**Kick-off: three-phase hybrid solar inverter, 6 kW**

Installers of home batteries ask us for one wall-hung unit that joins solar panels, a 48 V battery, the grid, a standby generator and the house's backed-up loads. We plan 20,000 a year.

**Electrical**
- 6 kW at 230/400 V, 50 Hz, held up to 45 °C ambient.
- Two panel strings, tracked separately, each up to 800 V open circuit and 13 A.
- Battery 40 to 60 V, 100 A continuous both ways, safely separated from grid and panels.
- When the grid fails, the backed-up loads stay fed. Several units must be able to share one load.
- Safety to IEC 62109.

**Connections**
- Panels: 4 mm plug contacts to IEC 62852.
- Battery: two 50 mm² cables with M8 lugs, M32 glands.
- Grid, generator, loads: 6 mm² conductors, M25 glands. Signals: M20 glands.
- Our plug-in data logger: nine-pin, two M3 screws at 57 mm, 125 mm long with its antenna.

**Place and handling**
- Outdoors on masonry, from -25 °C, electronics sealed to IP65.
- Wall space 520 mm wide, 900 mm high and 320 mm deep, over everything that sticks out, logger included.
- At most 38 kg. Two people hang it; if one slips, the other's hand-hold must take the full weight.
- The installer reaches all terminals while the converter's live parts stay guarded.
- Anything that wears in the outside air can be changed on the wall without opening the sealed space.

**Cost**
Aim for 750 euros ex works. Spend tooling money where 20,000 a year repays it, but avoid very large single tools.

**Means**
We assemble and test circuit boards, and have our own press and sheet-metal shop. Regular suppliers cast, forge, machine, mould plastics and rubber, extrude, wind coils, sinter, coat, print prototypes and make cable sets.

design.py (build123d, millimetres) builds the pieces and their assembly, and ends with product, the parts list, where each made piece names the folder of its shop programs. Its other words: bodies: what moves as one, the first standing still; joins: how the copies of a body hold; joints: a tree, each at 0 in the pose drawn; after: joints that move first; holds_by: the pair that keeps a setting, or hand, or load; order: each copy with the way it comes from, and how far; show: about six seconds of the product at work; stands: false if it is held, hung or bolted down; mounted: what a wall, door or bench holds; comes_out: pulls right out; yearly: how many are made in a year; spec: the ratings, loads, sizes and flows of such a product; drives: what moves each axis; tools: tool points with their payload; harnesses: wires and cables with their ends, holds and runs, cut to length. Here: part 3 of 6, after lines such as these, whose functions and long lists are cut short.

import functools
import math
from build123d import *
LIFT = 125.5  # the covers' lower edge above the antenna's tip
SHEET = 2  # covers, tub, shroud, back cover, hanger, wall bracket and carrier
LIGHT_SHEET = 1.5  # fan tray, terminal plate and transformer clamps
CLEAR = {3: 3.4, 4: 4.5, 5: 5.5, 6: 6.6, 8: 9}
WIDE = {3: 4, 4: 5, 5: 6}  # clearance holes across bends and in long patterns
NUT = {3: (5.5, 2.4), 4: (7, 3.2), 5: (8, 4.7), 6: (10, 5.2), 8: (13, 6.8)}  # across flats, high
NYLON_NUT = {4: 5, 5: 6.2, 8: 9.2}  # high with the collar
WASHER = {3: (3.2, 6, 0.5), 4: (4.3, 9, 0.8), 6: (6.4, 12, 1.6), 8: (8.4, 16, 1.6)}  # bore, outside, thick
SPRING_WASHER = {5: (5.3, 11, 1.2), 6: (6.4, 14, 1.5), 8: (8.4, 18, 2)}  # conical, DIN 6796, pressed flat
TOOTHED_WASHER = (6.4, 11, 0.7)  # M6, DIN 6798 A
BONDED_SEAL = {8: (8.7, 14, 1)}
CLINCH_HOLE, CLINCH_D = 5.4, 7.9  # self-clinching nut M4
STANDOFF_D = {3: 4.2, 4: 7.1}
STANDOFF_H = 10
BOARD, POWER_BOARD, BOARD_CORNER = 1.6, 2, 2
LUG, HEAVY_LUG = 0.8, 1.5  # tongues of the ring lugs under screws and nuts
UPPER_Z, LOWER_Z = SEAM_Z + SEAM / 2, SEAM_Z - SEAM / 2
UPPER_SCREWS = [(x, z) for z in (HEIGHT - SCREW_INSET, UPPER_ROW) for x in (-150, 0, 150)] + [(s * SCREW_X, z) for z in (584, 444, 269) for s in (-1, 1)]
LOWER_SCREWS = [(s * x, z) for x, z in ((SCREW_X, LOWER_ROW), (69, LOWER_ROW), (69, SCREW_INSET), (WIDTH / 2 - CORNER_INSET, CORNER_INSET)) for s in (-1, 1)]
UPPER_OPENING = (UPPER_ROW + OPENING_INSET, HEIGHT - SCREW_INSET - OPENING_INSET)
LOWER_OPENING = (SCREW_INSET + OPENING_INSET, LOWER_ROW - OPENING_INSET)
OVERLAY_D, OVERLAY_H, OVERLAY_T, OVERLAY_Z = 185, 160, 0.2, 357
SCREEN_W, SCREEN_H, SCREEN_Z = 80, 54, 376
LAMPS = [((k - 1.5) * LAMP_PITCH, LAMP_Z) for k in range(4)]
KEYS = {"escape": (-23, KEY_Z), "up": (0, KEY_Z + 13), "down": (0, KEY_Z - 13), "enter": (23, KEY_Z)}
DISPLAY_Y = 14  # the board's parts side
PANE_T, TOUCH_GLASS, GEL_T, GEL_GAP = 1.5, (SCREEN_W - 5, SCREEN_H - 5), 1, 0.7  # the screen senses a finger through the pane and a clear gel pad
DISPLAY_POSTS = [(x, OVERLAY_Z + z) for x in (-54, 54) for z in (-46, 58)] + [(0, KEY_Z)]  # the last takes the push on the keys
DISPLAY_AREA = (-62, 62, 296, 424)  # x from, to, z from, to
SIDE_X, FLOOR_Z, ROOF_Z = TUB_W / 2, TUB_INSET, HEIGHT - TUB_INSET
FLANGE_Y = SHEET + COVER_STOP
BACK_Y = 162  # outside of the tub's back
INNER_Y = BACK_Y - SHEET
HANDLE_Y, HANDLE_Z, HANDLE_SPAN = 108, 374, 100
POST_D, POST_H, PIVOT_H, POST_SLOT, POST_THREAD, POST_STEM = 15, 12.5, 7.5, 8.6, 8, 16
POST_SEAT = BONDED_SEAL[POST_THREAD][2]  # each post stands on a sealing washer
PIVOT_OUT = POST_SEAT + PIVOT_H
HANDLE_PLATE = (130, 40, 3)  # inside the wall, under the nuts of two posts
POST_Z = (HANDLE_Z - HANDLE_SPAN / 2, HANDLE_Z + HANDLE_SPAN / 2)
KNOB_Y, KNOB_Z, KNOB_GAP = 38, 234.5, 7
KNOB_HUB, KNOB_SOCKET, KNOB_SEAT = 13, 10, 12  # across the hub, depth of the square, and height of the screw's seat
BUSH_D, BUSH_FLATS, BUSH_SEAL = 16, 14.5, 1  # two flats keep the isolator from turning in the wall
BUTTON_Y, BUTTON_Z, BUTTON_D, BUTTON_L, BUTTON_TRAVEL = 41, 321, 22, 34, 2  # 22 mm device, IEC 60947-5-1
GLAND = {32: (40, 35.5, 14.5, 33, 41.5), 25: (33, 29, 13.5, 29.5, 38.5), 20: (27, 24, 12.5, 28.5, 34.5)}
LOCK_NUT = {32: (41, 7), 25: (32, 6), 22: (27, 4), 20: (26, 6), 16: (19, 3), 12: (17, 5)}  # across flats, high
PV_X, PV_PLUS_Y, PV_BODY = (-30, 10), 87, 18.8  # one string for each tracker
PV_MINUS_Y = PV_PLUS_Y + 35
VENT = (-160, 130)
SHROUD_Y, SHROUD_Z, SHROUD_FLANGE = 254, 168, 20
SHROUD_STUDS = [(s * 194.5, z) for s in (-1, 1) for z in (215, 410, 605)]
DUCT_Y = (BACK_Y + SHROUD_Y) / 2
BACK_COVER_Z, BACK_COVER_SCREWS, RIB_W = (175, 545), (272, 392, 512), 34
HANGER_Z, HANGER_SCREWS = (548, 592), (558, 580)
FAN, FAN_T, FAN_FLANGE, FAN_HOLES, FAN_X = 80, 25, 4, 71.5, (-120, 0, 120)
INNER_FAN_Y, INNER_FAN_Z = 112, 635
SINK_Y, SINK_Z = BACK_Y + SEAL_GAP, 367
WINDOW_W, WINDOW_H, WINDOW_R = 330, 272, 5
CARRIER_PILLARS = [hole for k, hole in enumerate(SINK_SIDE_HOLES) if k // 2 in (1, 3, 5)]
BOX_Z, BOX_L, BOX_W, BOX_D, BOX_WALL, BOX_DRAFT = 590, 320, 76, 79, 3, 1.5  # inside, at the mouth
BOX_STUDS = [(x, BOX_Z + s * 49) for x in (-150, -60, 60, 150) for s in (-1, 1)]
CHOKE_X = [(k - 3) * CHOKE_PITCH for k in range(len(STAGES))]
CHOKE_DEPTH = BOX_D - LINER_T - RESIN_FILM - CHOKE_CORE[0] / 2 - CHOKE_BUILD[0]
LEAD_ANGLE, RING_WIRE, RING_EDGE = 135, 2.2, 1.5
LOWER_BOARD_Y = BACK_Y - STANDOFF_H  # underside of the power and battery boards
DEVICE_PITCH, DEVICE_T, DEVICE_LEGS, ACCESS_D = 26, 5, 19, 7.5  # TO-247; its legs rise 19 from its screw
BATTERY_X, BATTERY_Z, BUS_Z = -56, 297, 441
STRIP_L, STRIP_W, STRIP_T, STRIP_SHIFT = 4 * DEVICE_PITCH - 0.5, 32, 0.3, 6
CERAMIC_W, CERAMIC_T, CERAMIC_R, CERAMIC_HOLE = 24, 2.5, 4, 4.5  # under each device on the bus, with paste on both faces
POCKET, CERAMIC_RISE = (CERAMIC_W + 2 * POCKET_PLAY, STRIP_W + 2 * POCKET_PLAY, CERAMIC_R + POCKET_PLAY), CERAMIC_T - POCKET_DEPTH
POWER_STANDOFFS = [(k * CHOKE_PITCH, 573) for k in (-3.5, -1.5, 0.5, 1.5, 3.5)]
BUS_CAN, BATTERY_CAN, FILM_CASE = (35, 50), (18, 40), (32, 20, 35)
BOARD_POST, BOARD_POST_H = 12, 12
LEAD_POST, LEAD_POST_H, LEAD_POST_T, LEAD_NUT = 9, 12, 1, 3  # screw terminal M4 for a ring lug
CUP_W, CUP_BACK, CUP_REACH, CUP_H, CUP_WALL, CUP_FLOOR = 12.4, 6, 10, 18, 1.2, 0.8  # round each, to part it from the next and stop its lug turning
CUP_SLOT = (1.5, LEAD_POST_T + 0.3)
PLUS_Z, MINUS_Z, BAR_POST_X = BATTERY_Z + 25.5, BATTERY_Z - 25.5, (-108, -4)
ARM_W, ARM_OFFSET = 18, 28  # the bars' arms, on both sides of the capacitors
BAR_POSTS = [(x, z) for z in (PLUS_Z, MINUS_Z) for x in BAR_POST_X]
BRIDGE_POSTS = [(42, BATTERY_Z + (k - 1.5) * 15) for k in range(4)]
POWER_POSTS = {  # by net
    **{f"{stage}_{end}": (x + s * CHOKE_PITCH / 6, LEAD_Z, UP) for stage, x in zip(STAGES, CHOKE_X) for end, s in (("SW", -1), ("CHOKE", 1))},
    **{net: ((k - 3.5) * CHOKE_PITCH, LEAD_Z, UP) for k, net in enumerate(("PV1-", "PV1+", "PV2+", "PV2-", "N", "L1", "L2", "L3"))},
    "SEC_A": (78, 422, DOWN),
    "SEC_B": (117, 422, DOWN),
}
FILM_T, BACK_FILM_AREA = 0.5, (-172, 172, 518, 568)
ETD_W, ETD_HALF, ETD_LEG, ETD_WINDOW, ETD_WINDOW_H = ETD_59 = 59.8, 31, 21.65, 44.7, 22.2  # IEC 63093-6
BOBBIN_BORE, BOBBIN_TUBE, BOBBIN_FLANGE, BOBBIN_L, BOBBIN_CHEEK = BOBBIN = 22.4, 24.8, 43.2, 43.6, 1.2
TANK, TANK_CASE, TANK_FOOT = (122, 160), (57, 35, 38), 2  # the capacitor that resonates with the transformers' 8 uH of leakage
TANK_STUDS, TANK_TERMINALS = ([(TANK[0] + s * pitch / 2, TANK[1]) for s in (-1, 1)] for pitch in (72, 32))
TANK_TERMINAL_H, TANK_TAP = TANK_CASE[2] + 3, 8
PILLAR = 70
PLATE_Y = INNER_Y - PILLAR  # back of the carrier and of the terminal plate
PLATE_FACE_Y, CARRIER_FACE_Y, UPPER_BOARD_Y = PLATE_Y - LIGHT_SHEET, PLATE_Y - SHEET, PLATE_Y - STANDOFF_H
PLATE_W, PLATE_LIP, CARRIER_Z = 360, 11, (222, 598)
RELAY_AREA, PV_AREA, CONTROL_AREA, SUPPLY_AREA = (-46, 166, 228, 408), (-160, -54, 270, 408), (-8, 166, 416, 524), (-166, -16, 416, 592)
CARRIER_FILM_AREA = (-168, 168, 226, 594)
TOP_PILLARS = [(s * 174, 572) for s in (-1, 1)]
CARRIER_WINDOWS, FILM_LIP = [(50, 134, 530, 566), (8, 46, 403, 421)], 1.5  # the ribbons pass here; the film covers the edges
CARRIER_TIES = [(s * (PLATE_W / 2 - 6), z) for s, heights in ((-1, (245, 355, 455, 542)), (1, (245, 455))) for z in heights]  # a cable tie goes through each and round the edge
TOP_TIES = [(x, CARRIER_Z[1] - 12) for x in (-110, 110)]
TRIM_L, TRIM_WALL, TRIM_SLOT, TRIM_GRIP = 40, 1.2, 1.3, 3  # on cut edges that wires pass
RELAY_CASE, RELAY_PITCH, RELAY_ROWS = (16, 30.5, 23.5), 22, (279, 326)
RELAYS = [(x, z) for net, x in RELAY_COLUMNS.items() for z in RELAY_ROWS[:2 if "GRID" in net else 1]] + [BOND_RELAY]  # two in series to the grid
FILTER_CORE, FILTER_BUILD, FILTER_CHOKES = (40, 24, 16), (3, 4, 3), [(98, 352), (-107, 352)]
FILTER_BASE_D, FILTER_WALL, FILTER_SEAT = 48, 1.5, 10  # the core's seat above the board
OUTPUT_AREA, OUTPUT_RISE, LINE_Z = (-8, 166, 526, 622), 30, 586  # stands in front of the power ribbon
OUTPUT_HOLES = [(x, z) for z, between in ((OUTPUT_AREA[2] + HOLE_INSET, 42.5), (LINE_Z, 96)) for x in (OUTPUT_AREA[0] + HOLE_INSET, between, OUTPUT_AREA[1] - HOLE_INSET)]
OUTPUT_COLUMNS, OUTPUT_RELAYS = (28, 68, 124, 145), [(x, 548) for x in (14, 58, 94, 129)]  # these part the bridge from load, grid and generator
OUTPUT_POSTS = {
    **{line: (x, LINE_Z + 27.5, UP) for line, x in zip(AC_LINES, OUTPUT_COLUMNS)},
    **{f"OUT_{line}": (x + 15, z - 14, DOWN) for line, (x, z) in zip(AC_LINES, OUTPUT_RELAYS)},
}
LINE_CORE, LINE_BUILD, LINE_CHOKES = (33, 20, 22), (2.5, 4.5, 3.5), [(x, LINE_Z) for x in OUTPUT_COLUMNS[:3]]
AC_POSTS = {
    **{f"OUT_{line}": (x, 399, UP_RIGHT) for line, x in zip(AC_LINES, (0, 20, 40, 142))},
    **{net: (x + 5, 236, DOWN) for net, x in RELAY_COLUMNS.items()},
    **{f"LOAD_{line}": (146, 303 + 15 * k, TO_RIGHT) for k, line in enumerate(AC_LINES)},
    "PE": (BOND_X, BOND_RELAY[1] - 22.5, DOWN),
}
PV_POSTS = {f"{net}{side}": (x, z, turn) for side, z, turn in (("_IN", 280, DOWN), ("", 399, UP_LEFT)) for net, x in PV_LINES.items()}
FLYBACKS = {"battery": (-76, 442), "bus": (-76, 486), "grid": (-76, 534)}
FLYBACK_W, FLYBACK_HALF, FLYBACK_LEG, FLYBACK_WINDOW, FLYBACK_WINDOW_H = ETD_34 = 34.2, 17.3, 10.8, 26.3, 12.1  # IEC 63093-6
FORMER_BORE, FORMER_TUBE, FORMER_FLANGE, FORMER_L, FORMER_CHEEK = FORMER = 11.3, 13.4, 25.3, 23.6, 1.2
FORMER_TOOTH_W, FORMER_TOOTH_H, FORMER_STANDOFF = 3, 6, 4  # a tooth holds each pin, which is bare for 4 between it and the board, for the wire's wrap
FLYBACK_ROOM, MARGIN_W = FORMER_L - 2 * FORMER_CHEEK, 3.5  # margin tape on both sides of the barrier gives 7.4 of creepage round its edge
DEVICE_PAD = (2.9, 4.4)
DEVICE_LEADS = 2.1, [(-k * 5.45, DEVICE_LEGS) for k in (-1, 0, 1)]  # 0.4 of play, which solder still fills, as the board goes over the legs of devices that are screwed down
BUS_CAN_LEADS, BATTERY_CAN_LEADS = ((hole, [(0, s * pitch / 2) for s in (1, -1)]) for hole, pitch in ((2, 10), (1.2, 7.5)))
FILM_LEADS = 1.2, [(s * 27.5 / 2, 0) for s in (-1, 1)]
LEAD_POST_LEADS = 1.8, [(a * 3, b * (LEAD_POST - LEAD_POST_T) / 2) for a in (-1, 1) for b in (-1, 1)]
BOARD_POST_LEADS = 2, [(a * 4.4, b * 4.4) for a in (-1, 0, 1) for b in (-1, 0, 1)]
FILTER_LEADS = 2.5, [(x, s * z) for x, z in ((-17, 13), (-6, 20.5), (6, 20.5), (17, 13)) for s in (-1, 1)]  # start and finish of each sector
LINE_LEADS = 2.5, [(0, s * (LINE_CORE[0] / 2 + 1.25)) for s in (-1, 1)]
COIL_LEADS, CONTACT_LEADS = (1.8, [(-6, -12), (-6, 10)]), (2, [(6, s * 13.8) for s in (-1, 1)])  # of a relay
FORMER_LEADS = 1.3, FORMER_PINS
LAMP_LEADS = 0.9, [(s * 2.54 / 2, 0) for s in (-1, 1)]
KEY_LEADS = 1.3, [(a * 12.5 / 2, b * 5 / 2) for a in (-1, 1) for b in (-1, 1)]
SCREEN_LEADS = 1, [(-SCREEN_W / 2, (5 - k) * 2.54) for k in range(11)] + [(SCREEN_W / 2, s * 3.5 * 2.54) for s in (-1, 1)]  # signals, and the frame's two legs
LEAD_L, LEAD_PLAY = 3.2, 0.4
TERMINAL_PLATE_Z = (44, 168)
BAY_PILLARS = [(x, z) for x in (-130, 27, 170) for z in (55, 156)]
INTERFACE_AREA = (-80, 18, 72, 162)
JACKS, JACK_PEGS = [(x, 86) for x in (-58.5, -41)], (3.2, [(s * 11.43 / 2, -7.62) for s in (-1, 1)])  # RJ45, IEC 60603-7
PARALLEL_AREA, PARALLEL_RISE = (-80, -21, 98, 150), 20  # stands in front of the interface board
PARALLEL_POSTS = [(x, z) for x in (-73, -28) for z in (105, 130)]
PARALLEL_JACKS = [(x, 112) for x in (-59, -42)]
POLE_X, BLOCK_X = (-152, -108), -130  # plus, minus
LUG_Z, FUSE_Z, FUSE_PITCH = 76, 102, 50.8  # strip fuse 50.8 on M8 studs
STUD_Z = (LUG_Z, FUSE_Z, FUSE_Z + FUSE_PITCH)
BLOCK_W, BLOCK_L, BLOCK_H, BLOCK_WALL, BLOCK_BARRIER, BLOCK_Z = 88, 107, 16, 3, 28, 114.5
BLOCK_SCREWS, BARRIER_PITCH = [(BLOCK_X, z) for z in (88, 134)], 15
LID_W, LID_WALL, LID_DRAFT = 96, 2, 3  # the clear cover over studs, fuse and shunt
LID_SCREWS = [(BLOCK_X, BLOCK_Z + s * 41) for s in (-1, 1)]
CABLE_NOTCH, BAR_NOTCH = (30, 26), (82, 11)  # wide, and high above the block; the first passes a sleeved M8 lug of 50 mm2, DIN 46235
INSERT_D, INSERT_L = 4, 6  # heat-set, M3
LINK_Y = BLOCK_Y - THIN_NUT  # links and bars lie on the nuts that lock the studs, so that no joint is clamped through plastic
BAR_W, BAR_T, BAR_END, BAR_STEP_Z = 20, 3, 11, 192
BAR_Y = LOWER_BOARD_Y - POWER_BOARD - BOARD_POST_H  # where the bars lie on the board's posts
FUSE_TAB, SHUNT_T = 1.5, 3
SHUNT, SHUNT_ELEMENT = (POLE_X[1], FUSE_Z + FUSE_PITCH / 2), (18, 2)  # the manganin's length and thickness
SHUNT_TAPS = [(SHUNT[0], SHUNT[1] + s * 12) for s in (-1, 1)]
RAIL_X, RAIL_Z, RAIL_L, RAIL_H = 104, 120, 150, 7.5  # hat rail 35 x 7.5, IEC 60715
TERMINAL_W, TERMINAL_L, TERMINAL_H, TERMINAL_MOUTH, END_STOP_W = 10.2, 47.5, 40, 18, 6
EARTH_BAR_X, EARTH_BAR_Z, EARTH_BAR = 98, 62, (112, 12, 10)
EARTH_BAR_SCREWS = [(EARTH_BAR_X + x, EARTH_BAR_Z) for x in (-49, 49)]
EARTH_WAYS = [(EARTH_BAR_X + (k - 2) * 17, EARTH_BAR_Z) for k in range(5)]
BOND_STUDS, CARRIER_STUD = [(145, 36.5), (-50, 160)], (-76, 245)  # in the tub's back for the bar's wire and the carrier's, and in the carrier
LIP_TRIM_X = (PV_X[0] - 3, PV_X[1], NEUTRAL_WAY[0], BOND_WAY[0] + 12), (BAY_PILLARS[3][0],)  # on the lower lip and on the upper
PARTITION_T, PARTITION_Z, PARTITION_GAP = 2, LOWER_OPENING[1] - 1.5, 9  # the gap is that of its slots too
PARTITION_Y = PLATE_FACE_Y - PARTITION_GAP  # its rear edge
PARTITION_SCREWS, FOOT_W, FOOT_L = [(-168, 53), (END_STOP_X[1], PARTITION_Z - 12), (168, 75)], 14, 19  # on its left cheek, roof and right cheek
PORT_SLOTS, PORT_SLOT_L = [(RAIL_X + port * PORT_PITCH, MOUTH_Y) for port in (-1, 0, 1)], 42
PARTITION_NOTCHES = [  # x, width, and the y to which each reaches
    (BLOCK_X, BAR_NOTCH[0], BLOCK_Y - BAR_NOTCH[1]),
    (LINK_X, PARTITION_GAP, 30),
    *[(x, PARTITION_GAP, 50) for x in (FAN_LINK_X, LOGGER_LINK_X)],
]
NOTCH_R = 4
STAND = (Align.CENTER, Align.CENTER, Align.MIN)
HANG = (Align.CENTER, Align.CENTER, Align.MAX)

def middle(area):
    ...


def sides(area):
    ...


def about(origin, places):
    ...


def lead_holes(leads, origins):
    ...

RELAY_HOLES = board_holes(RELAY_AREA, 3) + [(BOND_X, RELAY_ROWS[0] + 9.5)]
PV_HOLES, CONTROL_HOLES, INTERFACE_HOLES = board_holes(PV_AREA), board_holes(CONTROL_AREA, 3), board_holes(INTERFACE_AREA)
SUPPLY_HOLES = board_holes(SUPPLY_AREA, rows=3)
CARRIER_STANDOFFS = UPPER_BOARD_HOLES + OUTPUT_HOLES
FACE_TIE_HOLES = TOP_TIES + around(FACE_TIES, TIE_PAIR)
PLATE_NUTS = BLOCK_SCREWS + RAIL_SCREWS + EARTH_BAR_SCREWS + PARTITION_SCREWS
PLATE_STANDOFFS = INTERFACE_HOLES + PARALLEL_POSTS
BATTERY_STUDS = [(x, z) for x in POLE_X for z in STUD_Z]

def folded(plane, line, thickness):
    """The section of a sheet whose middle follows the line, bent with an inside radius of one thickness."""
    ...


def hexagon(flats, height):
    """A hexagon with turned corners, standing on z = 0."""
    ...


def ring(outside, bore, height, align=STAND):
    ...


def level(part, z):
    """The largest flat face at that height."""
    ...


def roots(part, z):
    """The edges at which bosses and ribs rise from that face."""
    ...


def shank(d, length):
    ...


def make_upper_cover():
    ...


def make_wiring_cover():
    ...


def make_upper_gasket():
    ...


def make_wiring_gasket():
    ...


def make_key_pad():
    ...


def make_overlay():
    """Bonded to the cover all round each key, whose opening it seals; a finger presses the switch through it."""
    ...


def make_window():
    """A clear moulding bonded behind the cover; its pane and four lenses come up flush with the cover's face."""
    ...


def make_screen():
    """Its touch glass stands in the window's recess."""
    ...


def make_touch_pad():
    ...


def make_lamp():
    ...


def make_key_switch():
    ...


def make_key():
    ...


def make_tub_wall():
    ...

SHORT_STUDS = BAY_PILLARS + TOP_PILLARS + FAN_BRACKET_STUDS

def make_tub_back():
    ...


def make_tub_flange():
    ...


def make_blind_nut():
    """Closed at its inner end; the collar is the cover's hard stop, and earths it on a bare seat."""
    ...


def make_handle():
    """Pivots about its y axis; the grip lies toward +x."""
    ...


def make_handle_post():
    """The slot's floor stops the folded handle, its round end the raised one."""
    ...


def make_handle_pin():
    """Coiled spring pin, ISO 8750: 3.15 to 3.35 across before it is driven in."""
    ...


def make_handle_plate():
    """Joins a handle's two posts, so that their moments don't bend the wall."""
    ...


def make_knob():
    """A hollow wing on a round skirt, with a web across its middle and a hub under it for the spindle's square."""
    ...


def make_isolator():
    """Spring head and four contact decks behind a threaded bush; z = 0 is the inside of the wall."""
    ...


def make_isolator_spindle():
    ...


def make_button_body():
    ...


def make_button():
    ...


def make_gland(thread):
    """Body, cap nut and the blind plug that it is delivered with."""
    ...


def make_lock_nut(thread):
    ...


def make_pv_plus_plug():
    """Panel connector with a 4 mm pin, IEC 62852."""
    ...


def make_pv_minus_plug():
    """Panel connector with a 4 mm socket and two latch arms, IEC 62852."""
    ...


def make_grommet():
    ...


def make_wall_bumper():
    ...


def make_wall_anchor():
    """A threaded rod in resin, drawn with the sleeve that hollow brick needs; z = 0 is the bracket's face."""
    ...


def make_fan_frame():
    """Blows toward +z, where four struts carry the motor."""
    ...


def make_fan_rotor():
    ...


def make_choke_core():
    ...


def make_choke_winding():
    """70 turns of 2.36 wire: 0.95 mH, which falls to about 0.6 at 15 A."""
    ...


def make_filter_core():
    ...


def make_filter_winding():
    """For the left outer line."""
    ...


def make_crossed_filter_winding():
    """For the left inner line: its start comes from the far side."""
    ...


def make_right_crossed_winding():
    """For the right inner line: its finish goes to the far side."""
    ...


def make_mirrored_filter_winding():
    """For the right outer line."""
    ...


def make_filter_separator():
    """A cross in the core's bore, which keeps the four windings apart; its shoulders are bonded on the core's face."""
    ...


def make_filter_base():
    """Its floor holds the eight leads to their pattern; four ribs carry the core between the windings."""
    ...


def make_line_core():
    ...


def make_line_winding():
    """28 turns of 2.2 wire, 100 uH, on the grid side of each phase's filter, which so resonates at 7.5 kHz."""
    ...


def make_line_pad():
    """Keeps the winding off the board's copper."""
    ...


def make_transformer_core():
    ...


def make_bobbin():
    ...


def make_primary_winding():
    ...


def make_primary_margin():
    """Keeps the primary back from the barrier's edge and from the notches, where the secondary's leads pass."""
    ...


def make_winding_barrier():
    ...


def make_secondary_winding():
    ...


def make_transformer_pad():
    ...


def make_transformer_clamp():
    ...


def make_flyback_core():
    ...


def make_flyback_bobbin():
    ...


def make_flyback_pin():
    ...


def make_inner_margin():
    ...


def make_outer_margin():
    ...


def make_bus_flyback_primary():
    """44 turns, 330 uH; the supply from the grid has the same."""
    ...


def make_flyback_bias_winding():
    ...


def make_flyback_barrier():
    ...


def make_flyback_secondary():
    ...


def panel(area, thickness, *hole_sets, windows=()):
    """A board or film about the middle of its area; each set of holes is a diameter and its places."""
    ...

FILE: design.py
def make_relay_board():
    return panel(
        RELAY_AREA, BOARD, (CLEAR[4], RELAY_HOLES), lead_holes(COIL_LEADS, RELAYS), lead_holes(CONTACT_LEADS, RELAYS),
        lead_holes(FILTER_LEADS, FILTER_CHOKES[:1]), lead_holes(LEAD_POST_LEADS, AC_POSTS.values()),
    )


def make_output_board():
    return panel(
        OUTPUT_AREA, BOARD, (CLEAR[4], OUTPUT_HOLES), lead_holes(COIL_LEADS, OUTPUT_RELAYS), lead_holes(CONTACT_LEADS, OUTPUT_RELAYS),
        lead_holes(LINE_LEADS, LINE_CHOKES), lead_holes(LEAD_POST_LEADS, OUTPUT_POSTS.values()),
    )


def make_pv_filter_board():
    return panel(PV_AREA, BOARD, (CLEAR[4], PV_HOLES), lead_holes(FILTER_LEADS, FILTER_CHOKES[1:]), lead_holes(LEAD_POST_LEADS, PV_POSTS.values()))


def make_control_board():
    return panel(CONTROL_AREA, BOARD, (CLEAR[4], CONTROL_HOLES))


def make_supply_board():
    return panel(SUPPLY_AREA, BOARD, (CLEAR[4], SUPPLY_HOLES), lead_holes(FORMER_LEADS, FLYBACKS.values()))


def make_interface_board():
    return panel(INTERFACE_AREA, BOARD, (CLEAR[4], PLATE_STANDOFFS), lead_holes(JACK_PEGS, JACKS))


def make_parallel_board():
    return panel(PARALLEL_AREA, BOARD, (CLEAR[4], PARALLEL_POSTS), lead_holes(JACK_PEGS, PARALLEL_JACKS))


def make_display_board():
    return panel(DISPLAY_AREA, BOARD, (CLEAR[3], DISPLAY_POSTS), lead_holes(SCREEN_LEADS, [(0, SCREEN_Z)]), lead_holes(LAMP_LEADS, LAMPS), lead_holes(KEY_LEADS, KEYS.values()))


FILM_HOLES = {8: CARRIER_STANDOFFS, 6: FACE_TIE_HOLES, 20: [CARRIER_STUD]}
FILM_WINDOWS = [(x0 + FILM_LIP, x1 - FILM_LIP, z0 + FILM_LIP, z1 - FILM_LIP) for x0, x1, z0, z1 in CARRIER_WINDOWS]


def make_back_film():
    return panel(BACK_FILM_AREA, FILM_T)


def make_carrier_film():
    return panel(CARRIER_FILM_AREA, FILM_T, *FILM_HOLES.items(), windows=FILM_WINDOWS)


def make_thermal_strip():
    with BuildPart() as strip:
        with Locations((0, STRIP_SHIFT)):
            Box(STRIP_L, STRIP_W, STRIP_T, align=STAND)
        with GridLocations(DEVICE_PITCH, 0, 4, 1):
            Hole(CLEAR[3] / 2)
    return strip.part


def make_ceramic_plate():
    with BuildPart() as plate:
        with BuildSketch(), Locations((0, STRIP_SHIFT)):
            RectangleRounded(CERAMIC_W, STRIP_W, CERAMIC_R)
        extrude(amount=CERAMIC_T)
        Hole(CERAMIC_HOLE / 2)
    return plate.part


def make_power_device(seat):
    """TO-247, about its screw hole, on an insulator so thick, with its legs bent up to the board."""
    rise = SINK_Y - seat - LOWER_BOARD_Y
    with BuildPart() as device:
        with Locations((0, 4.3)):
            Box(15.9, 21, DEVICE_T, align=STAND)
        Hole(1.8)
        for x, _ in DEVICE_LEADS[1]:
            extrude(folded(Plane.YZ.offset(x), [(14, 2.7), (DEVICE_LEGS, 2.7), (DEVICE_LEGS, rise + LEAD_L)], 0.6), amount=0.6, both=True)
        with BuildSketch(Plane.XY.offset(rise)), Locations(*DEVICE_LEADS[1]):
            SlotOverall(*DEVICE_PAD[::-1], rotation=90)
        extrude(amount=-1, taper=35)  # solder fillets
    return device.part


def solder_pins(hole, places):
    with BuildPart() as pins, Locations(*places):
        Cylinder((hole - LEAD_PLAY) / 2, LEAD_L, align=HANG)
    return pins.part


def make_can(d, height, leads):
    with BuildPart() as can:
        Cylinder(d / 2, height, align=STAND)
        fillet(can.edges().filter_by(GeomType.CIRCLE), 1)
        with Locations((0, 0, height)):
            Hole(0.38 * d, 0.3)
        add(solder_pins(*leads))
    return can.part


def make_case(width, length, height, *lead_sets):
    with BuildPart() as case:
        Box(width, length, height, align=STAND)
        chamfer(case.edges().group_by(Axis.Z)[-1], 0.6)
        for leads in lead_sets:
            add(solder_pins(*leads))
    return case.part


def make_board_post():
    with BuildPart() as post:
        Box(BOARD_POST, BOARD_POST, BOARD_POST_H, align=STAND)
        with Locations((0, 0, BOARD_POST_H)):
            Hole(2.5, BOARD_POST_H - 1)
        add(solder_pins(*BOARD_POST_LEADS))
    return post.part


def make_lead_post():
    """A bridge of brass strip on four solder pins, with a square nut under its roof."""
    half, top = (LEAD_POST - LEAD_POST_T) / 2, LEAD_POST_H - LEAD_POST_T / 2
    with BuildPart() as post:
        extrude(folded(Plane.YZ, [(-half, 0), (-half, top), (half, top), (half, 0)], LEAD_POST_T), amount=LEAD_POST / 2, both=True)
        with Locations((0, 0, LEAD_POST_H - LEAD_POST_T)):
            Box(LEAD_POST - 2 * LEAD_POST_T, LEAD_POST - 2 * LEAD_POST_T, LEAD_NUT, align=HANG)
        Hole(2)
        with Locations(*LEAD_POST_LEADS[1]):
            Box(1.2, LEAD_POST_T, CUP_FLOOR + LEAD_L, align=HANG)
    return post.part


def make_post_cup():
    """The post is soldered down on its floor; the lug leaves between its cheeks, toward +y."""
    with BuildPart() as cup:
        with BuildSketch():
            with Locations((0, -CUP_BACK)):
                RectangleRounded(CUP_W, CUP_BACK + CUP_REACH, 0.5, align=(Align.CENTER, Align.MIN))
            with Locations((0, CUP_WALL - CUP_BACK)):
                RectangleRounded(CUP_W - 2 * CUP_WALL, 2 * CUP_REACH, 0.5, align=(Align.CENTER, Align.MIN), mode=Mode.SUBTRACT)
        extrude(amount=CUP_H, taper=0.5)
        Box(CUP_W - CUP_WALL, 2 * CUP_BACK - CUP_WALL, CUP_FLOOR, align=STAND)
        with Locations(*LEAD_POST_LEADS[1]):
            Box(*CUP_SLOT, CUP_FLOOR, align=STAND, mode=Mode.SUBTRACT)
    return cup.part


THERMISTOR_L, THERMISTOR_D = 14, 4.5


def make_thermistor():
    """Potted in the barrel of a ring lug, which points toward +x."""
    with BuildPart() as sensor:
        with BuildSketch():
            with Locations((THERMISTOR_L / 4, 0)):
                SlotCenterToCenter(THERMISTOR_L / 2, 6.5)
        extrude(amount=LUG)
        with Locations((THERMISTOR_L, 0, THERMISTOR_D / 2 + 0.2)):
            Cylinder(THERMISTOR_D / 2, 8, rotation=(0, 90, 0), align=HANG)
        Hole(1.6)
    return sensor.part


# Carrier and wiring bay


def plate_line(span, thickness):
    low, high = span[0] + thickness / 2, span[1] - thickness / 2
    return [(low, thickness - PLATE_LIP), (low, thickness / 2), (high, thickness / 2), (high, thickness - PLATE_LIP)]


def lipped_plate(span, thickness, holes, windows=()):
    with BuildPart() as plate:
        extrude(folded(Plane.YZ, plate_line(span, thickness), thickness), amount=PLATE_W / 2, both=True)
        with BuildSketch():
            for d, places in holes.items():
                with Locations(*places):
                    Circle(d / 2)
            for window in windows:
                with Locations(middle(window)):
                    RectangleRounded(*sides(window), WINDOW_R)
        extrude(amount=thickness, mode=Mode.SUBTRACT)
    return plate.part


CARRIER_HOLES = {WIDE[4]: CARRIER_PILLARS + TOP_PILLARS + CARRIER_TIES + FACE_TIE_HOLES + [CARRIER_STUD], STANDOFF_D[4]: CARRIER_STANDOFFS}
TERMINAL_PLATE_HOLES = {WIDE[4]: BAY_PILLARS, STANDOFF_D[4]: PLATE_STANDOFFS, CLINCH_HOLE: PLATE_NUTS}


def make_carrier():
    return lipped_plate(CARRIER_Z, SHEET, CARRIER_HOLES, CARRIER_WINDOWS)


def make_terminal_plate():
    return lipped_plate(TERMINAL_PLATE_Z, LIGHT_SHEET, TERMINAL_PLATE_HOLES)


def make_edge_trim():
    """The sheet's edge lies along x, on z = 0."""
    with BuildPart() as trim:
        with BuildSketch(Plane.YZ):
            with Locations((0, (TRIM_WALL - TRIM_GRIP) / 2)):
                RectangleRounded(TRIM_SLOT + 2 * TRIM_WALL, TRIM_GRIP + TRIM_WALL, 0.8)
            Rectangle(TRIM_SLOT, TRIM_GRIP, align=(Align.CENTER, Align.MAX), mode=Mode.SUBTRACT)
        extrude(amount=TRIM_L / 2, both=True)
    return trim.part


def make_battery_block():
    """An insulating tray, open below: hexagon sockets hold the six bolts' heads, two barriers part the poles, and two bridges between them carry the lid."""
    roof = BLOCK_H - BLOCK_WALL
    studs, screws, bridges = (about((BLOCK_X, BLOCK_Z), places) for places in (BATTERY_STUDS, BLOCK_SCREWS, LID_SCREWS))
    with BuildPart() as block:
        with BuildSketch():
            RectangleRounded(BLOCK_W, BLOCK_L, 5)
        extrude(amount=BLOCK_H, taper=1)
        with BuildSketch():
            RectangleRounded(BLOCK_W - 2 * BLOCK_WALL, BLOCK_L - 2 * BLOCK_WALL, 2)
        extrude(amount=roof, taper=1, mode=Mode.SUBTRACT)
        with Locations(*[(x, y, roof) for x, y in studs]):
            Cone(9.6, 9.8, 6, align=HANG)
        with BuildSketch(Plane.XY.offset(roof - 6)):
            with Locations(*studs):
                RegularPolygon(NUT[8][0] / 2 + 0.15, 6, major_radius=False)
        extrude(amount=6, taper=1, mode=Mode.SUBTRACT)
        with Locations(*screws):
            Cone(4.8, 5.1, roof, align=STAND)
        with BuildSketch(Plane.XY.offset(BLOCK_H)):
            with GridLocations(BARRIER_PITCH, 0, 2, 1):
                Rectangle(2.4, BLOCK_L - 10)
            with Locations(*bridges):
                Rectangle(BARRIER_PITCH, 9)
        extrude(amount=BLOCK_BARRIER, taper=1)
        fillet(roots(block.part, BLOCK_H) + level(block.part, roof).edges(), 0.8)
        with Locations(*screws):
            Cone(CLEAR[4] / 2 + 0.35, CLEAR[4] / 2, BLOCK_H, align=STAND, mode=Mode.SUBTRACT)
        with BuildSketch(Plane.XY.offset(roof)), Locations(*bridges):
            RectangleRounded(BARRIER_PITCH - 3, 5, 1.5)
        extrude(amount=BLOCK_WALL + BLOCK_BARRIER - INSERT_L, taper=1, mode=Mode.SUBTRACT)
        with Locations((0, 0, BLOCK_H + BLOCK_BARRIER)), Locations(*bridges):
            Hole(INSERT_D / 2, INSERT_L)
        with BuildSketch(Plane.XY.offset(BLOCK_H + BLOCK_BARRIER)), Locations(*bridges), GridLocations(10.5, 0, 2, 1):
            RectangleRounded(2.5, 4.5, 1)
        extrude(amount=-4, taper=2, mode=Mode.SUBTRACT)
        with Locations(*studs):
            Hole(4.2)
    return block.part


def notch(width, height):
    with BuildSketch() as opening:
        Trapezoid(width, height, 90 - LID_DRAFT, align=(Align.CENTER, Align.MIN))
        fillet(opening.vertices().group_by(Axis.Y)[-1], NOTCH_R)
    return opening.sketch


def lid_form(inset):
    with BuildPart() as form:
        with BuildSketch(Plane.XY.offset(0.5)):
            RectangleRounded(LID_W - 2 * inset, BLOCK_L - 2 * inset, 6.5 - inset)
        extrude(amount=BLOCK_BARRIER + LID_WALL - inset - 0.5, taper=LID_DRAFT)
        fillet(form.edges().group_by(Axis.Z)[-1], 3.5 - inset)
    return form.part


def make_battery_lid():
    """z = 0 is the block's top. The battery cables enter through two notches below, and the bars leave through one above."""
    with BuildPart() as lid:
        add(lid_form(0))
        add(lid_form(LID_WALL), mode=Mode.SUBTRACT)
        with BuildSketch(Plane.XZ), GridLocations(POLE_X[1] - POLE_X[0], 0, 2, 1):
            add(notch(*CABLE_NOTCH))
        extrude(amount=BLOCK_L, mode=Mode.SUBTRACT)
        with BuildSketch(Plane.XZ):
            add(notch(*BAR_NOTCH))
        extrude(amount=-BLOCK_L, mode=Mode.SUBTRACT)
        with Locations(*about((BLOCK_X, BLOCK_Z), LID_SCREWS)):
            Hole(WIDE[3] / 2)
    return lid.part


CHEEK_ENDS = [(math.copysign(PLATE_W / 2, x), z - FOOT_W / 2) for x, z in PARTITION_SCREWS[::2]]
PARTITION_LINE = [CHEEK_ENDS[0], *((x, PARTITION_Z) for x, _ in CHEEK_ENDS), CHEEK_ENDS[1]]
FOOT_Y = PLATE_FACE_Y - PARTITION_T / 2


def make_bay_partition():
    """A roof and two cheeks, each with a foot on the terminal plate; its front edge lies in the flange's opening."""
    t, (roof_x, _) = PARTITION_T, PARTITION_SCREWS[1]
    with BuildPart() as partition:
        extrude(folded(Plane.XZ.offset(-PARTITION_Y), PARTITION_LINE, t), amount=PARTITION_Y - FLANGE_Y, dir=(0, -1, 0))
        fillet(partition.edges().filter_by(Axis.X).group_by(Axis.Y)[0].sort_by(Axis.Z)[:2], NOTCH_R)
        for x, z in CHEEK_ENDS:
            foot = [(x, PARTITION_Y), (x, FOOT_Y), (x - math.copysign(FOOT_L, x), FOOT_Y)]
            extrude(folded(Plane.XY.offset(z), foot, t), amount=FOOT_W, dir=(0, 0, 1))
        foot = [(PARTITION_Y, PARTITION_Z), (FOOT_Y, PARTITION_Z), (FOOT_Y, PARTITION_Z - FOOT_L)]
        extrude(folded(Plane.YZ.offset(roof_x), foot, t), amount=FOOT_W / 2, both=True)
        with BuildSketch(Plane.XY.offset(PARTITION_Z)):
            with Locations(*PORT_SLOTS):
                RectangleRounded(PORT_SLOT_L, PARTITION_GAP, NOTCH_R)
            for x, width, y in PARTITION_NOTCHES:
                with Locations((x, PARTITION_Y)):
                    RectangleRounded(width, 2 * (PARTITION_Y - y), NOTCH_R)
        extrude(amount=t, both=True, mode=Mode.SUBTRACT)
        with BuildSketch(Plane.XZ.offset(-PLATE_FACE_Y)), Locations(*PARTITION_SCREWS):
            Circle(WIDE[4] / 2)
        extrude(amount=t, mode=Mode.SUBTRACT)
    return partition.part


def flat_link(pitch, thickness):
    with BuildPart() as link:
        with BuildSketch():
            RectangleRounded(BAR_W, pitch + 2 * BAR_END, 3)
            with GridLocations(0, pitch, 1, 2):
                Circle(CLEAR[8] / 2, mode=Mode.SUBTRACT)
        extrude(amount=thickness)
    return link.part


def make_battery_link():
    return flat_link(FUSE_Z - LUG_Z, BAR_T)

def make_shunt():
    """0.2 milliohm of manganin between two copper ends. It is sensed at two taps of its own, inside the bolted joints."""
    with BuildPart() as shunt:
        add(flat_link(FUSE_PITCH, SHUNT_T))
        with Locations((0, 0, SHUNT_ELEMENT[1])):
            Box(BAR_W, SHUNT_ELEMENT[0], SHUNT_T, align=STAND, mode=Mode.SUBTRACT)
        with Locations(*about(SHUNT, SHUNT_TAPS)):
            Hole(1.5)
    return shunt.part


def arm_z(post_z):
    return BATTERY_Z + math.copysign(ARM_OFFSET, post_z - BATTERY_Z)


def bar_line(post_z):
    low = LINK_Y - BAR_Y + BAR_T / 2
    return [(STUD_Z[2] - BAR_END, BAR_T / 2), (BAR_STEP_Z, BAR_T / 2), (BAR_STEP_Z, low), (arm_z(post_z) + ARM_W / 2, low)]


def busbar(x, post_z):
    """From its stud on the block, at z = 0, back to the battery board and along the bridge."""
    with BuildPart() as bar:
        extrude(folded(Plane.YZ, bar_line(post_z), BAR_T), amount=BAR_W / 2, both=True)
        with Locations((0, arm_z(post_z), LINK_Y - BAR_Y)):
            Box(BAR_POST_X[1] - x + BAR_W / 2, ARM_W, BAR_T, align=(Align.MIN, Align.CENTER, Align.MIN))
        with Locations((0, STUD_Z[2])):
            Hole(CLEAR[8] / 2)
        with Locations(*[(post - x, post_z) for post in BAR_POST_X]):
            Hole(WIDE[5] / 2)
    return bar.part


def make_plus_busbar():
    return busbar(POLE_X[0], PLUS_Z)


def make_minus_busbar():
    return busbar(POLE_X[1], MINUS_Z)


def make_fuse():
    with BuildPart() as fuse:
        with BuildSketch():
            RectangleRounded(16, FUSE_PITCH + 17.5, 3)
            with GridLocations(0, FUSE_PITCH, 1, 2):
                Circle(4.35, mode=Mode.SUBTRACT)
        extrude(amount=FUSE_TAB)
        with Locations((0, 0, -2.5)):
            Box(19, 27, 10.5, align=STAND)
    return fuse.part


def make_rail():
    with BuildPart() as rail:
        with BuildSketch(Plane.YZ):
            Polygon((0, 0), (13.5, 0), (13.5, RAIL_H - 1), (17.5, RAIL_H - 1), (17.5, RAIL_H), (12.5, RAIL_H), (12.5, 1), (0, 1), align=None)
            mirror(about=Plane.YZ)
        extrude(amount=RAIL_L / 2, both=True)
        with BuildSketch():
            with GridLocations(25, 0, 6, 1):
                SlotOverall(15, 5.3)
        extrude(amount=1, mode=Mode.SUBTRACT)
    return rail.part


def rail_block(width, length, height):
    """A body with a foot for the 35 mm hat rail; z = 0 lies on the rail's lips."""
    with BuildPart() as block:
        with BuildSketch(Plane.YZ) as side:
            with Locations((0, -4)):
                Rectangle(length, height + 4, align=(Align.CENTER, Align.MIN))
            chamfer(side.vertices().group_by(Axis.Y)[-1], 9)
            Rectangle(35.2, 1.2, align=(Align.CENTER, Align.MAX), mode=Mode.SUBTRACT)
            Rectangle(32, 4, align=(Align.CENTER, Align.MAX), mode=Mode.SUBTRACT)
        extrude(amount=width / 2, both=True)
    return block.part


def make_terminal():
    with BuildPart() as terminal:
        add(rail_block(TERMINAL_W, TERMINAL_L, TERMINAL_H))
        with Locations((0, 0, TERMINAL_MOUTH)), GridLocations(0, TERMINAL_L, 1, 2):
            Box(7, 24, 9, mode=Mode.SUBTRACT)
        with Locations((0, 0, TERMINAL_H)), GridLocations(0, 19, 1, 2):
            Hole(3.2, 9)
    return terminal.part


def make_end_stop():
    with BuildPart() as stop:
        add(rail_block(END_STOP_W, TERMINAL_L + 3, TERMINAL_H + 2))
        with Locations((0, 0, TERMINAL_H + 2)):
            Hole(2, 20)
    return stop.part


def make_earth_bar():
    with BuildPart() as bar:
        Box(*EARTH_BAR, align=STAND)
        with Locations(*about((EARTH_BAR_X, EARTH_BAR_Z), EARTH_WAYS)):
            Hole(2.5)
        with Locations(*about((EARTH_BAR_X, EARTH_BAR_Z), EARTH_BAR_SCREWS)):
            Hole(CLEAR[4] / 2)
    return bar.part


# Fasteners


@functools.cache
def make_pan_screw(d, length):
    head, height = {3: (5.6, 2.4), 4: (8, 3.1), 5: (9.5, 3.7)}[d]
    with BuildPart() as screw:
        Cylinder(head / 2, height, align=STAND)
        fillet(screw.edges().sort_by(Axis.Z)[-1], height / 2)
        add(shank(d, length))
        with Locations((0, 0, height)), PolarLocations(0, 2, 0, 180):
            Box(head / 2, 0.2 * d, 0.6 * height, align=HANG, mode=Mode.SUBTRACT)
    return screw.part


@functools.cache
def make_sprung_screw(d, length):
    """With a captive washer, whose underside lies on z = 0."""
    _, outside, thickness = WASHER[d]
    with BuildPart() as screw:
        Cylinder(outside / 2, thickness, align=STAND)
        with Locations((0, 0, thickness)):
            add(make_pan_screw(d, length))
    return screw.part


COVER_SCREW_L = 12


def make_cover_screw():
    with BuildPart() as screw:
        Cylinder(4.25, 5, align=STAND)
        chamfer(screw.edges().sort_by(Axis.Z)[-1], 0.4)
        add(shank(5, COVER_SCREW_L))
        with BuildSketch(Plane.XY.offset(5)):
            RegularPolygon(2, 6, major_radius=False)
        extrude(amount=-2.75, mode=Mode.SUBTRACT)
    return screw.part


def make_bolt(d, length):
    with BuildPart() as bolt:
        add(hexagon(NUT[d][0], {6: 4, 8: 5.3}[d]))
        add(shank(d, length))
    return bolt.part


@functools.cache
def make_nut(d, height=None):
    with BuildPart() as nut:
        add(hexagon(NUT[d][0], height or NUT[d][1]))
        Hole(d / 2)
    return nut.part


@functools.cache
def make_nylon_nut(d):
    flats, height = NUT[d]
    with BuildPart() as nut:
        add(hexagon(flats, height))
        with Locations((0, 0, height)):
            Cone(0.47 * flats, 0.4 * flats, NYLON_NUT[d] - height, align=STAND)
        Hole(d / 2)
    return nut.part


@functools.cache
def make_washer(bore, outside, thickness):
    return ring(outside, bore, thickness)


def make_clinch_nut():
    with BuildPart() as nut:
        Cylinder(CLINCH_D / 2, 2, align=STAND)
        Cylinder(CLINCH_HOLE / 2, 0.9, align=HANG)
        Hole(2)
    return nut.part


@functools.cache
def make_stud(d, length):
    with BuildPart() as stud:
        Cylinder(d / 2, length, align=STAND)
        chamfer(stud.edges().sort_by(Axis.Z)[-1], 0.12 * d)
    return stud.part


def make_pillar(length, stem):
    """Hexagon spacer M4: tapped above, and below either a threaded stem or, with none, tapped too."""
    with BuildPart() as pillar:
        add(hexagon(NUT[4][0], length))
        with Locations((0, 0, length)):
            Hole(2, 8)
        if stem:
            add(shank(4, stem))
        else:
            Hole(2, 10)
    return pillar.part


# Places: each turns a piece's own z the way that it is named for


def spot(x, y, z):
    return [x, y, z + LIFT]


def upward(x=0, y=0, z=0):
    return Pos(*spot(x, y, z))


def downward(x, y, z):
    return upward(x, y, z) * Rot(180, 0, 0)


def forward(y, x=0, z=0, turn=0):
    return upward(x, y, z) * Rot(90, 0, 0) * Rot(0, 0, turn)


def backward(y, x, z):
    return upward(x, y, z) * Rot(-90, 0, 0)


def outward(side, out, y, z):
    """On the left (-1) or right (1) wall, so far outside it."""
    return upward(side * (SIDE_X + out), y, z) * Rot(0, side * 90, 0)


def inward(side, depth, y, z):
    return outward(side, -depth, y, z) * Rot(180, 0, 0)


def in_choke_box(x):
    return forward(SINK_Y + CHOKE_DEPTH, x, BOX_Z) * Rot(0, 90, 180 - LEAD_ANGLE)


def in_transformer(x, z, along=0):
    return forward(COIL_Y, x + along, z) * Rot(0, 90, 0)


SIDES = (-1, 1)
POSTS = [(side, z) for side in SIDES for z in POST_Z]
EAR_SCREWS = [(side, z) for side in SIDES for z in BACK_COVER_SCREWS + HANGER_SCREWS]
FAN_PLACES = [upward(x, DUCT_Y, SHROUD_Z) for x in FAN_X] + [downward(0, INNER_FAN_Y, INNER_FAN_Z)]
CARRIER_TRIMS = [
    *[upward(math.copysign(PLATE_W / 2, x), PLATE_Y - SHEET / 2, z) * Rot(0, math.copysign(90, x), 0) for x, z in CARRIER_TIES],
    *[backward(CARRIER_FACE_Y + PLATE_LIP, x, CARRIER_Z[1] - SHEET / 2) for x, _ in TOP_TIES],
]
PLATE_TRIMS = [backward(PLATE_FACE_Y + PLATE_LIP, x, z + s * LIGHT_SHEET / 2) for places, z, s in zip(LIP_TRIM_X, TERMINAL_PLATE_Z, (1, -1)) for x in places]
SMALL_FITTINGS = [(x, y) for y in (PV_PLUS_Y, PV_MINUS_Y) for x in PV_X] + [VENT]
LOWER_PARTS_Y, UPPER_PARTS_Y = LOWER_BOARD_Y - POWER_BOARD, UPPER_BOARD_Y - BOARD
COIL_Y, COIL_SHIFT = SINK_Y - ETD_W / 2, BOBBIN_L / 2 - ETD_WINDOW_H  # the bobbin is bonded to one yoke
STUD_STACKS = [(x, z, LINK_Y - BAR_T - (z != LUG_Z) * top) for x, top in zip(POLE_X, (FUSE_TAB, SHUNT_T)) for z in STUD_Z]
SHUNT_Y = LINK_Y - BAR_T - SHUNT_T
FILTER_Y = UPPER_PARTS_Y - FILTER_SEAT - FILTER_CORE[2] / 2
OUTPUT_Y = UPPER_BOARD_Y - OUTPUT_RISE
OUTPUT_PARTS_Y = OUTPUT_Y - BOARD
LINE_Y = OUTPUT_PARTS_Y - FILM_T - LINE_BUILD[2] - LINE_CORE[2] / 2
TANK_Y, HOOD_Y = INNER_Y - TANK_TERMINAL_H, INNER_Y - TANK_FOOT
PARALLEL_Y = UPPER_PARTS_Y - PARALLEL_RISE
TOOTH_Y = UPPER_PARTS_Y - FORMER_STANDOFF
FORMER_Y = TOOTH_Y - FORMER_TOOTH_H - FORMER_L / 2
FLYBACK_Y = TOOTH_Y - FORMER_TOOTH_H - FLYBACK_WINDOW_H  # the bobbin is bonded to the lower yoke
POST_STACKS = [(BAR_Y - BAR_T, *p) for p in BAR_POSTS] + [(BAR_Y - HEAVY_LUG, *p) for p in BRIDGE_POSTS]
LEAD_POSTS = [(y, *p) for y, posts in ((LOWER_PARTS_Y, POWER_POSTS), (UPPER_PARTS_Y, PV_POSTS | AC_POSTS), (OUTPUT_PARTS_Y, OUTPUT_POSTS)) for p in posts.values()]
MARGINS = [(FORMER_Y + s * (FLYBACK_ROOM - MARGIN_W) / 2, *p) for p in FLYBACKS.values() for s in SIDES]
EARTH_LUG_Z = FLOOR_Z - TOOTHED_WASHER[2] - NUT[6][1]  # the installer's lug lies on the nut that locks the stud
EARTH_SEATS = [(INNER_Y, *p) for p in BOND_STUDS] + [(CARRIER_FACE_Y, *CARRIER_STUD)]

if __name__ == "__main__":
    blind_nut, cover_screw, clinch_nut, grommet = make_blind_nut(), make_cover_screw(), make_clinch_nut(), make_grommet()
    standoff, display_standoff = ring(STANDOFF_D[4], 4, STANDOFF_H), ring(STANDOFF_D[3], 3, DISPLAY_Y)
    spacer, carrier_pillar, bay_pillar = make_pillar(SINK_Y - LOWER_BOARD_Y, 6), make_pillar(PILLAR, 10), make_pillar(PILLAR, 0)
    lamp, key_switch, key = make_lamp(), make_key_switch(), make_key()
    handle, handle_post, handle_pin = make_handle(), make_handle_post(), make_handle_pin()
    gland, lock_nut = {thread: make_gland(thread) for thread in GLAND}, {thread: make_lock_nut(thread) for thread in LOCK_NUT}
    pv_plus_plug, pv_minus_plug = make_pv_plus_plug(), make_pv_minus_plug()
    fan_frame, fan_rotor, wall_bumper = make_fan_frame(), make_fan_rotor(), make_wall_bumper()
    choke_core, choke_winding = make_choke_core(), make_choke_winding()
    filter_core, filter_winding, crossed_filter_winding = make_filter_core(), make_filter_winding(), make_crossed_filter_winding()
    mirrored_filter_winding, right_crossed_winding = make_mirrored_filter_winding(), make_right_crossed_winding()
    filter_separator, filter_base = make_filter_separator(), make_filter_base()
    line_core, line_winding, line_pad = make_line_core(), make_line_winding(), make_line_pad()
    transformer_core, bobbin, transformer_pad, transformer_clamp = make_transformer_core(), make_bobbin(), make_transformer_pad(), make_transformer_clamp()
    primary_winding, primary_margin, winding_barrier, secondary_winding = make_primary_winding(), make_primary_margin(), make_winding_barrier(), make_secondary_winding()
    thermal_strip, ceramic_plate, board_post, post_cup = make_thermal_strip(), make_ceramic_plate(), make_board_post(), make_post_cup()
    mosfet, bus_device, inner_margin, outer_margin = make_power_device(STRIP_T), make_power_device(CERAMIC_RISE), make_inner_margin(), make_outer_margin()
    bus_capacitor, battery_capacitor = make_can(*BUS_CAN, BUS_CAN_LEADS), make_can(*BATTERY_CAN, BATTERY_CAN_LEADS)
    film_capacitor, relay = make_case(*FILM_CASE, FILM_LEADS), make_case(*RELAY_CASE, COIL_LEADS, CONTACT_LEADS)
    flyback_core, flyback_bobbin, flyback_pin, bus_flyback_primary = make_flyback_core(), make_flyback_bobbin(), make_flyback_pin(), make_bus_flyback_primary()
    flyback_bias_winding, flyback_barrier, flyback_secondary = make_flyback_bias_winding(), make_flyback_barrier(), make_flyback_secondary()
    lead_post, lug_screw, edge_trim, output_spacer = make_lead_post(), make_sprung_screw(4, 8), make_edge_trim(), make_pillar(OUTPUT_RISE, 8)
    wall_anchor, parallel_spacer, block_insert = make_wall_anchor(), make_pillar(PARALLEL_RISE, 8), ring(INSERT_D, 3, INSERT_L, HANG)
    battery_link, battery_stud, terminal, end_stop = make_battery_link(), make_bolt(8, 25), make_terminal(), make_end_stop()

    assembly = Compound(children=[
        forward(BACK_Y) * make_tub_back(),  # Tub back-1
        upward() * make_tub_wall(),  # Tub wall-1
        forward(FLANGE_Y + SHEET) * make_tub_flange(),  # Tub flange-1
        *[forward(FLANGE_Y, *p) * blind_nut for p in UPPER_SCREWS + LOWER_SCREWS],  # Blind nut
        *[backward(INNER_Y, *p) * make_stud(5, 16) for p in SHROUD_STUDS + BOX_STUDS],  # Back stud
        *[forward(BACK_Y, *p) * make_stud(4, 10) for p in SHORT_STUDS],  # Pillar stud
        *[forward(BACK_Y, *p) * make_stud(4, 12) for p in TANK_STUDS],  # Capacitor stud
        *[forward(BACK_Y, *p) * standoff for p in POWER_STANDOFFS],  # Back standoff
        *[forward(y + SHEET, x, z) * make_stud(5, 16) for y, x, z in EARTH_SEATS],  # Earth stud
        *[forward(y - LUG, x, z) * make_washer(*SPRING_WASHER[5]) for y, x, z in EARTH_SEATS],  # Earth stud washer
        *[forward(y - LUG - SPRING_WASHER[5][2], x, z) * make_nut(5) for y, x, z in EARTH_SEATS],  # Earth stud nut
        *[forward(BACK_Y, x, BOX_Z) * grommet for x in CHOKE_X],  # Grommet
        forward(INNER_Y, *middle(BACK_FILM_AREA)) * make_back_film(),  # Back film-1

        forward(0, 0, UPPER_Z) * make_upper_cover(),  # Upper cover-1
        forward(0, 0, LOWER_Z) * make_wiring_cover(),  # Wiring cover-1
        forward(SHEET, 0, sum(UPPER_OPENING) / 2) * make_upper_gasket(),  # Upper gasket-1
        forward(SHEET, 0, sum(LOWER_OPENING) / 2) * make_wiring_gasket(),  # Wiring gasket-1
        *[forward(0, *p) * cover_screw for p in UPPER_SCREWS],  # Upper cover screw
        *[forward(0, *p) * cover_screw for p in LOWER_SCREWS],  # Wiring cover screw
        forward(0, 0, OVERLAY_Z) * make_overlay(),  # Overlay-1
        *[forward(-OVERLAY_T, *p) * make_key_pad() for p in KEYS.values()],  # Key pad
        forward(SHEET, 0, SCREEN_Z) * make_window(),  # Window-1
        *[backward(0, *p) * display_standoff for p in DISPLAY_POSTS],  # Display standoff
        forward(DISPLAY_Y + BOARD, *middle(DISPLAY_AREA)) * make_display_board(),  # Display board-1
        *[backward(DISPLAY_Y + BOARD, *p) * make_pan_screw(3, 8) for p in DISPLAY_POSTS],  # Display screw
        forward(DISPLAY_Y, 0, SCREEN_Z) * make_screen(),  # Screen-1
        forward(PANE_T + GEL_GAP, 0, SCREEN_Z) * make_touch_pad(),  # Touch pad-1
        *[forward(DISPLAY_Y, *p) * lamp for p in LAMPS[:3]],  # Status lamp
        forward(DISPLAY_Y, *LAMPS[3]) * lamp,  # Alarm lamp-1
        *[forward(DISPLAY_Y, *p) * key_switch for p in KEYS.values()],  # Key switch
        *[forward(0, *p) * key for p in KEYS.values()],  # Key

        *[outward(s, POST_SEAT, HANDLE_Y, z) * Rot(0, 0, 90) * handle_post for s, z in POSTS],  # Handle post
        *[outward(s, PIVOT_OUT, HANDLE_Y, HANDLE_Z) * Rot(0, 0, 90) * handle for s in SIDES],  # Handle
        *[upward(s * (SIDE_X + PIVOT_OUT), HANDLE_Y, z) * handle_pin for s, z in POSTS],  # Handle pin
        *[outward(s, 0, HANDLE_Y, z) * make_washer(*BONDED_SEAL[POST_THREAD]) for s, z in POSTS],  # Handle seal
        *[inward(s, SHEET, HANDLE_Y, HANDLE_Z) * make_handle_plate() for s in SIDES],  # Handle plate
        *[inward(s, SHEET + HANDLE_PLATE[2], HANDLE_Y, z) * make_nylon_nut(POST_THREAD) for s, z in POSTS],  # Handle nut
        outward(-1, -SHEET, KNOB_Y, KNOB_Z) * make_isolator(),  # Isolator-1
        outward(-1, -SHEET, KNOB_Y, KNOB_Z) * make_isolator_spindle(),  # Isolator spindle-1
        outward(-1, 0, KNOB_Y, KNOB_Z) * lock_nut[BUSH_D],  # Isolator nut-1
        outward(-1, KNOB_GAP, KNOB_Y, KNOB_Z) * make_knob(),  # Knob-1
        outward(-1, KNOB_GAP + KNOB_SEAT, KNOB_Y, KNOB_Z) * make_pan_screw(3, 8),  # Knob screw-1
        outward(-1, 0, BUTTON_Y, BUTTON_Z) * make_button_body(),  # Button body-1
        outward(-1, 0, BUTTON_Y, BUTTON_Z) * make_button(),  # Button-1
        inward(-1, SHEET, BUTTON_Y, BUTTON_Z) * lock_nut[BUTTON_D],  # Button nut-1
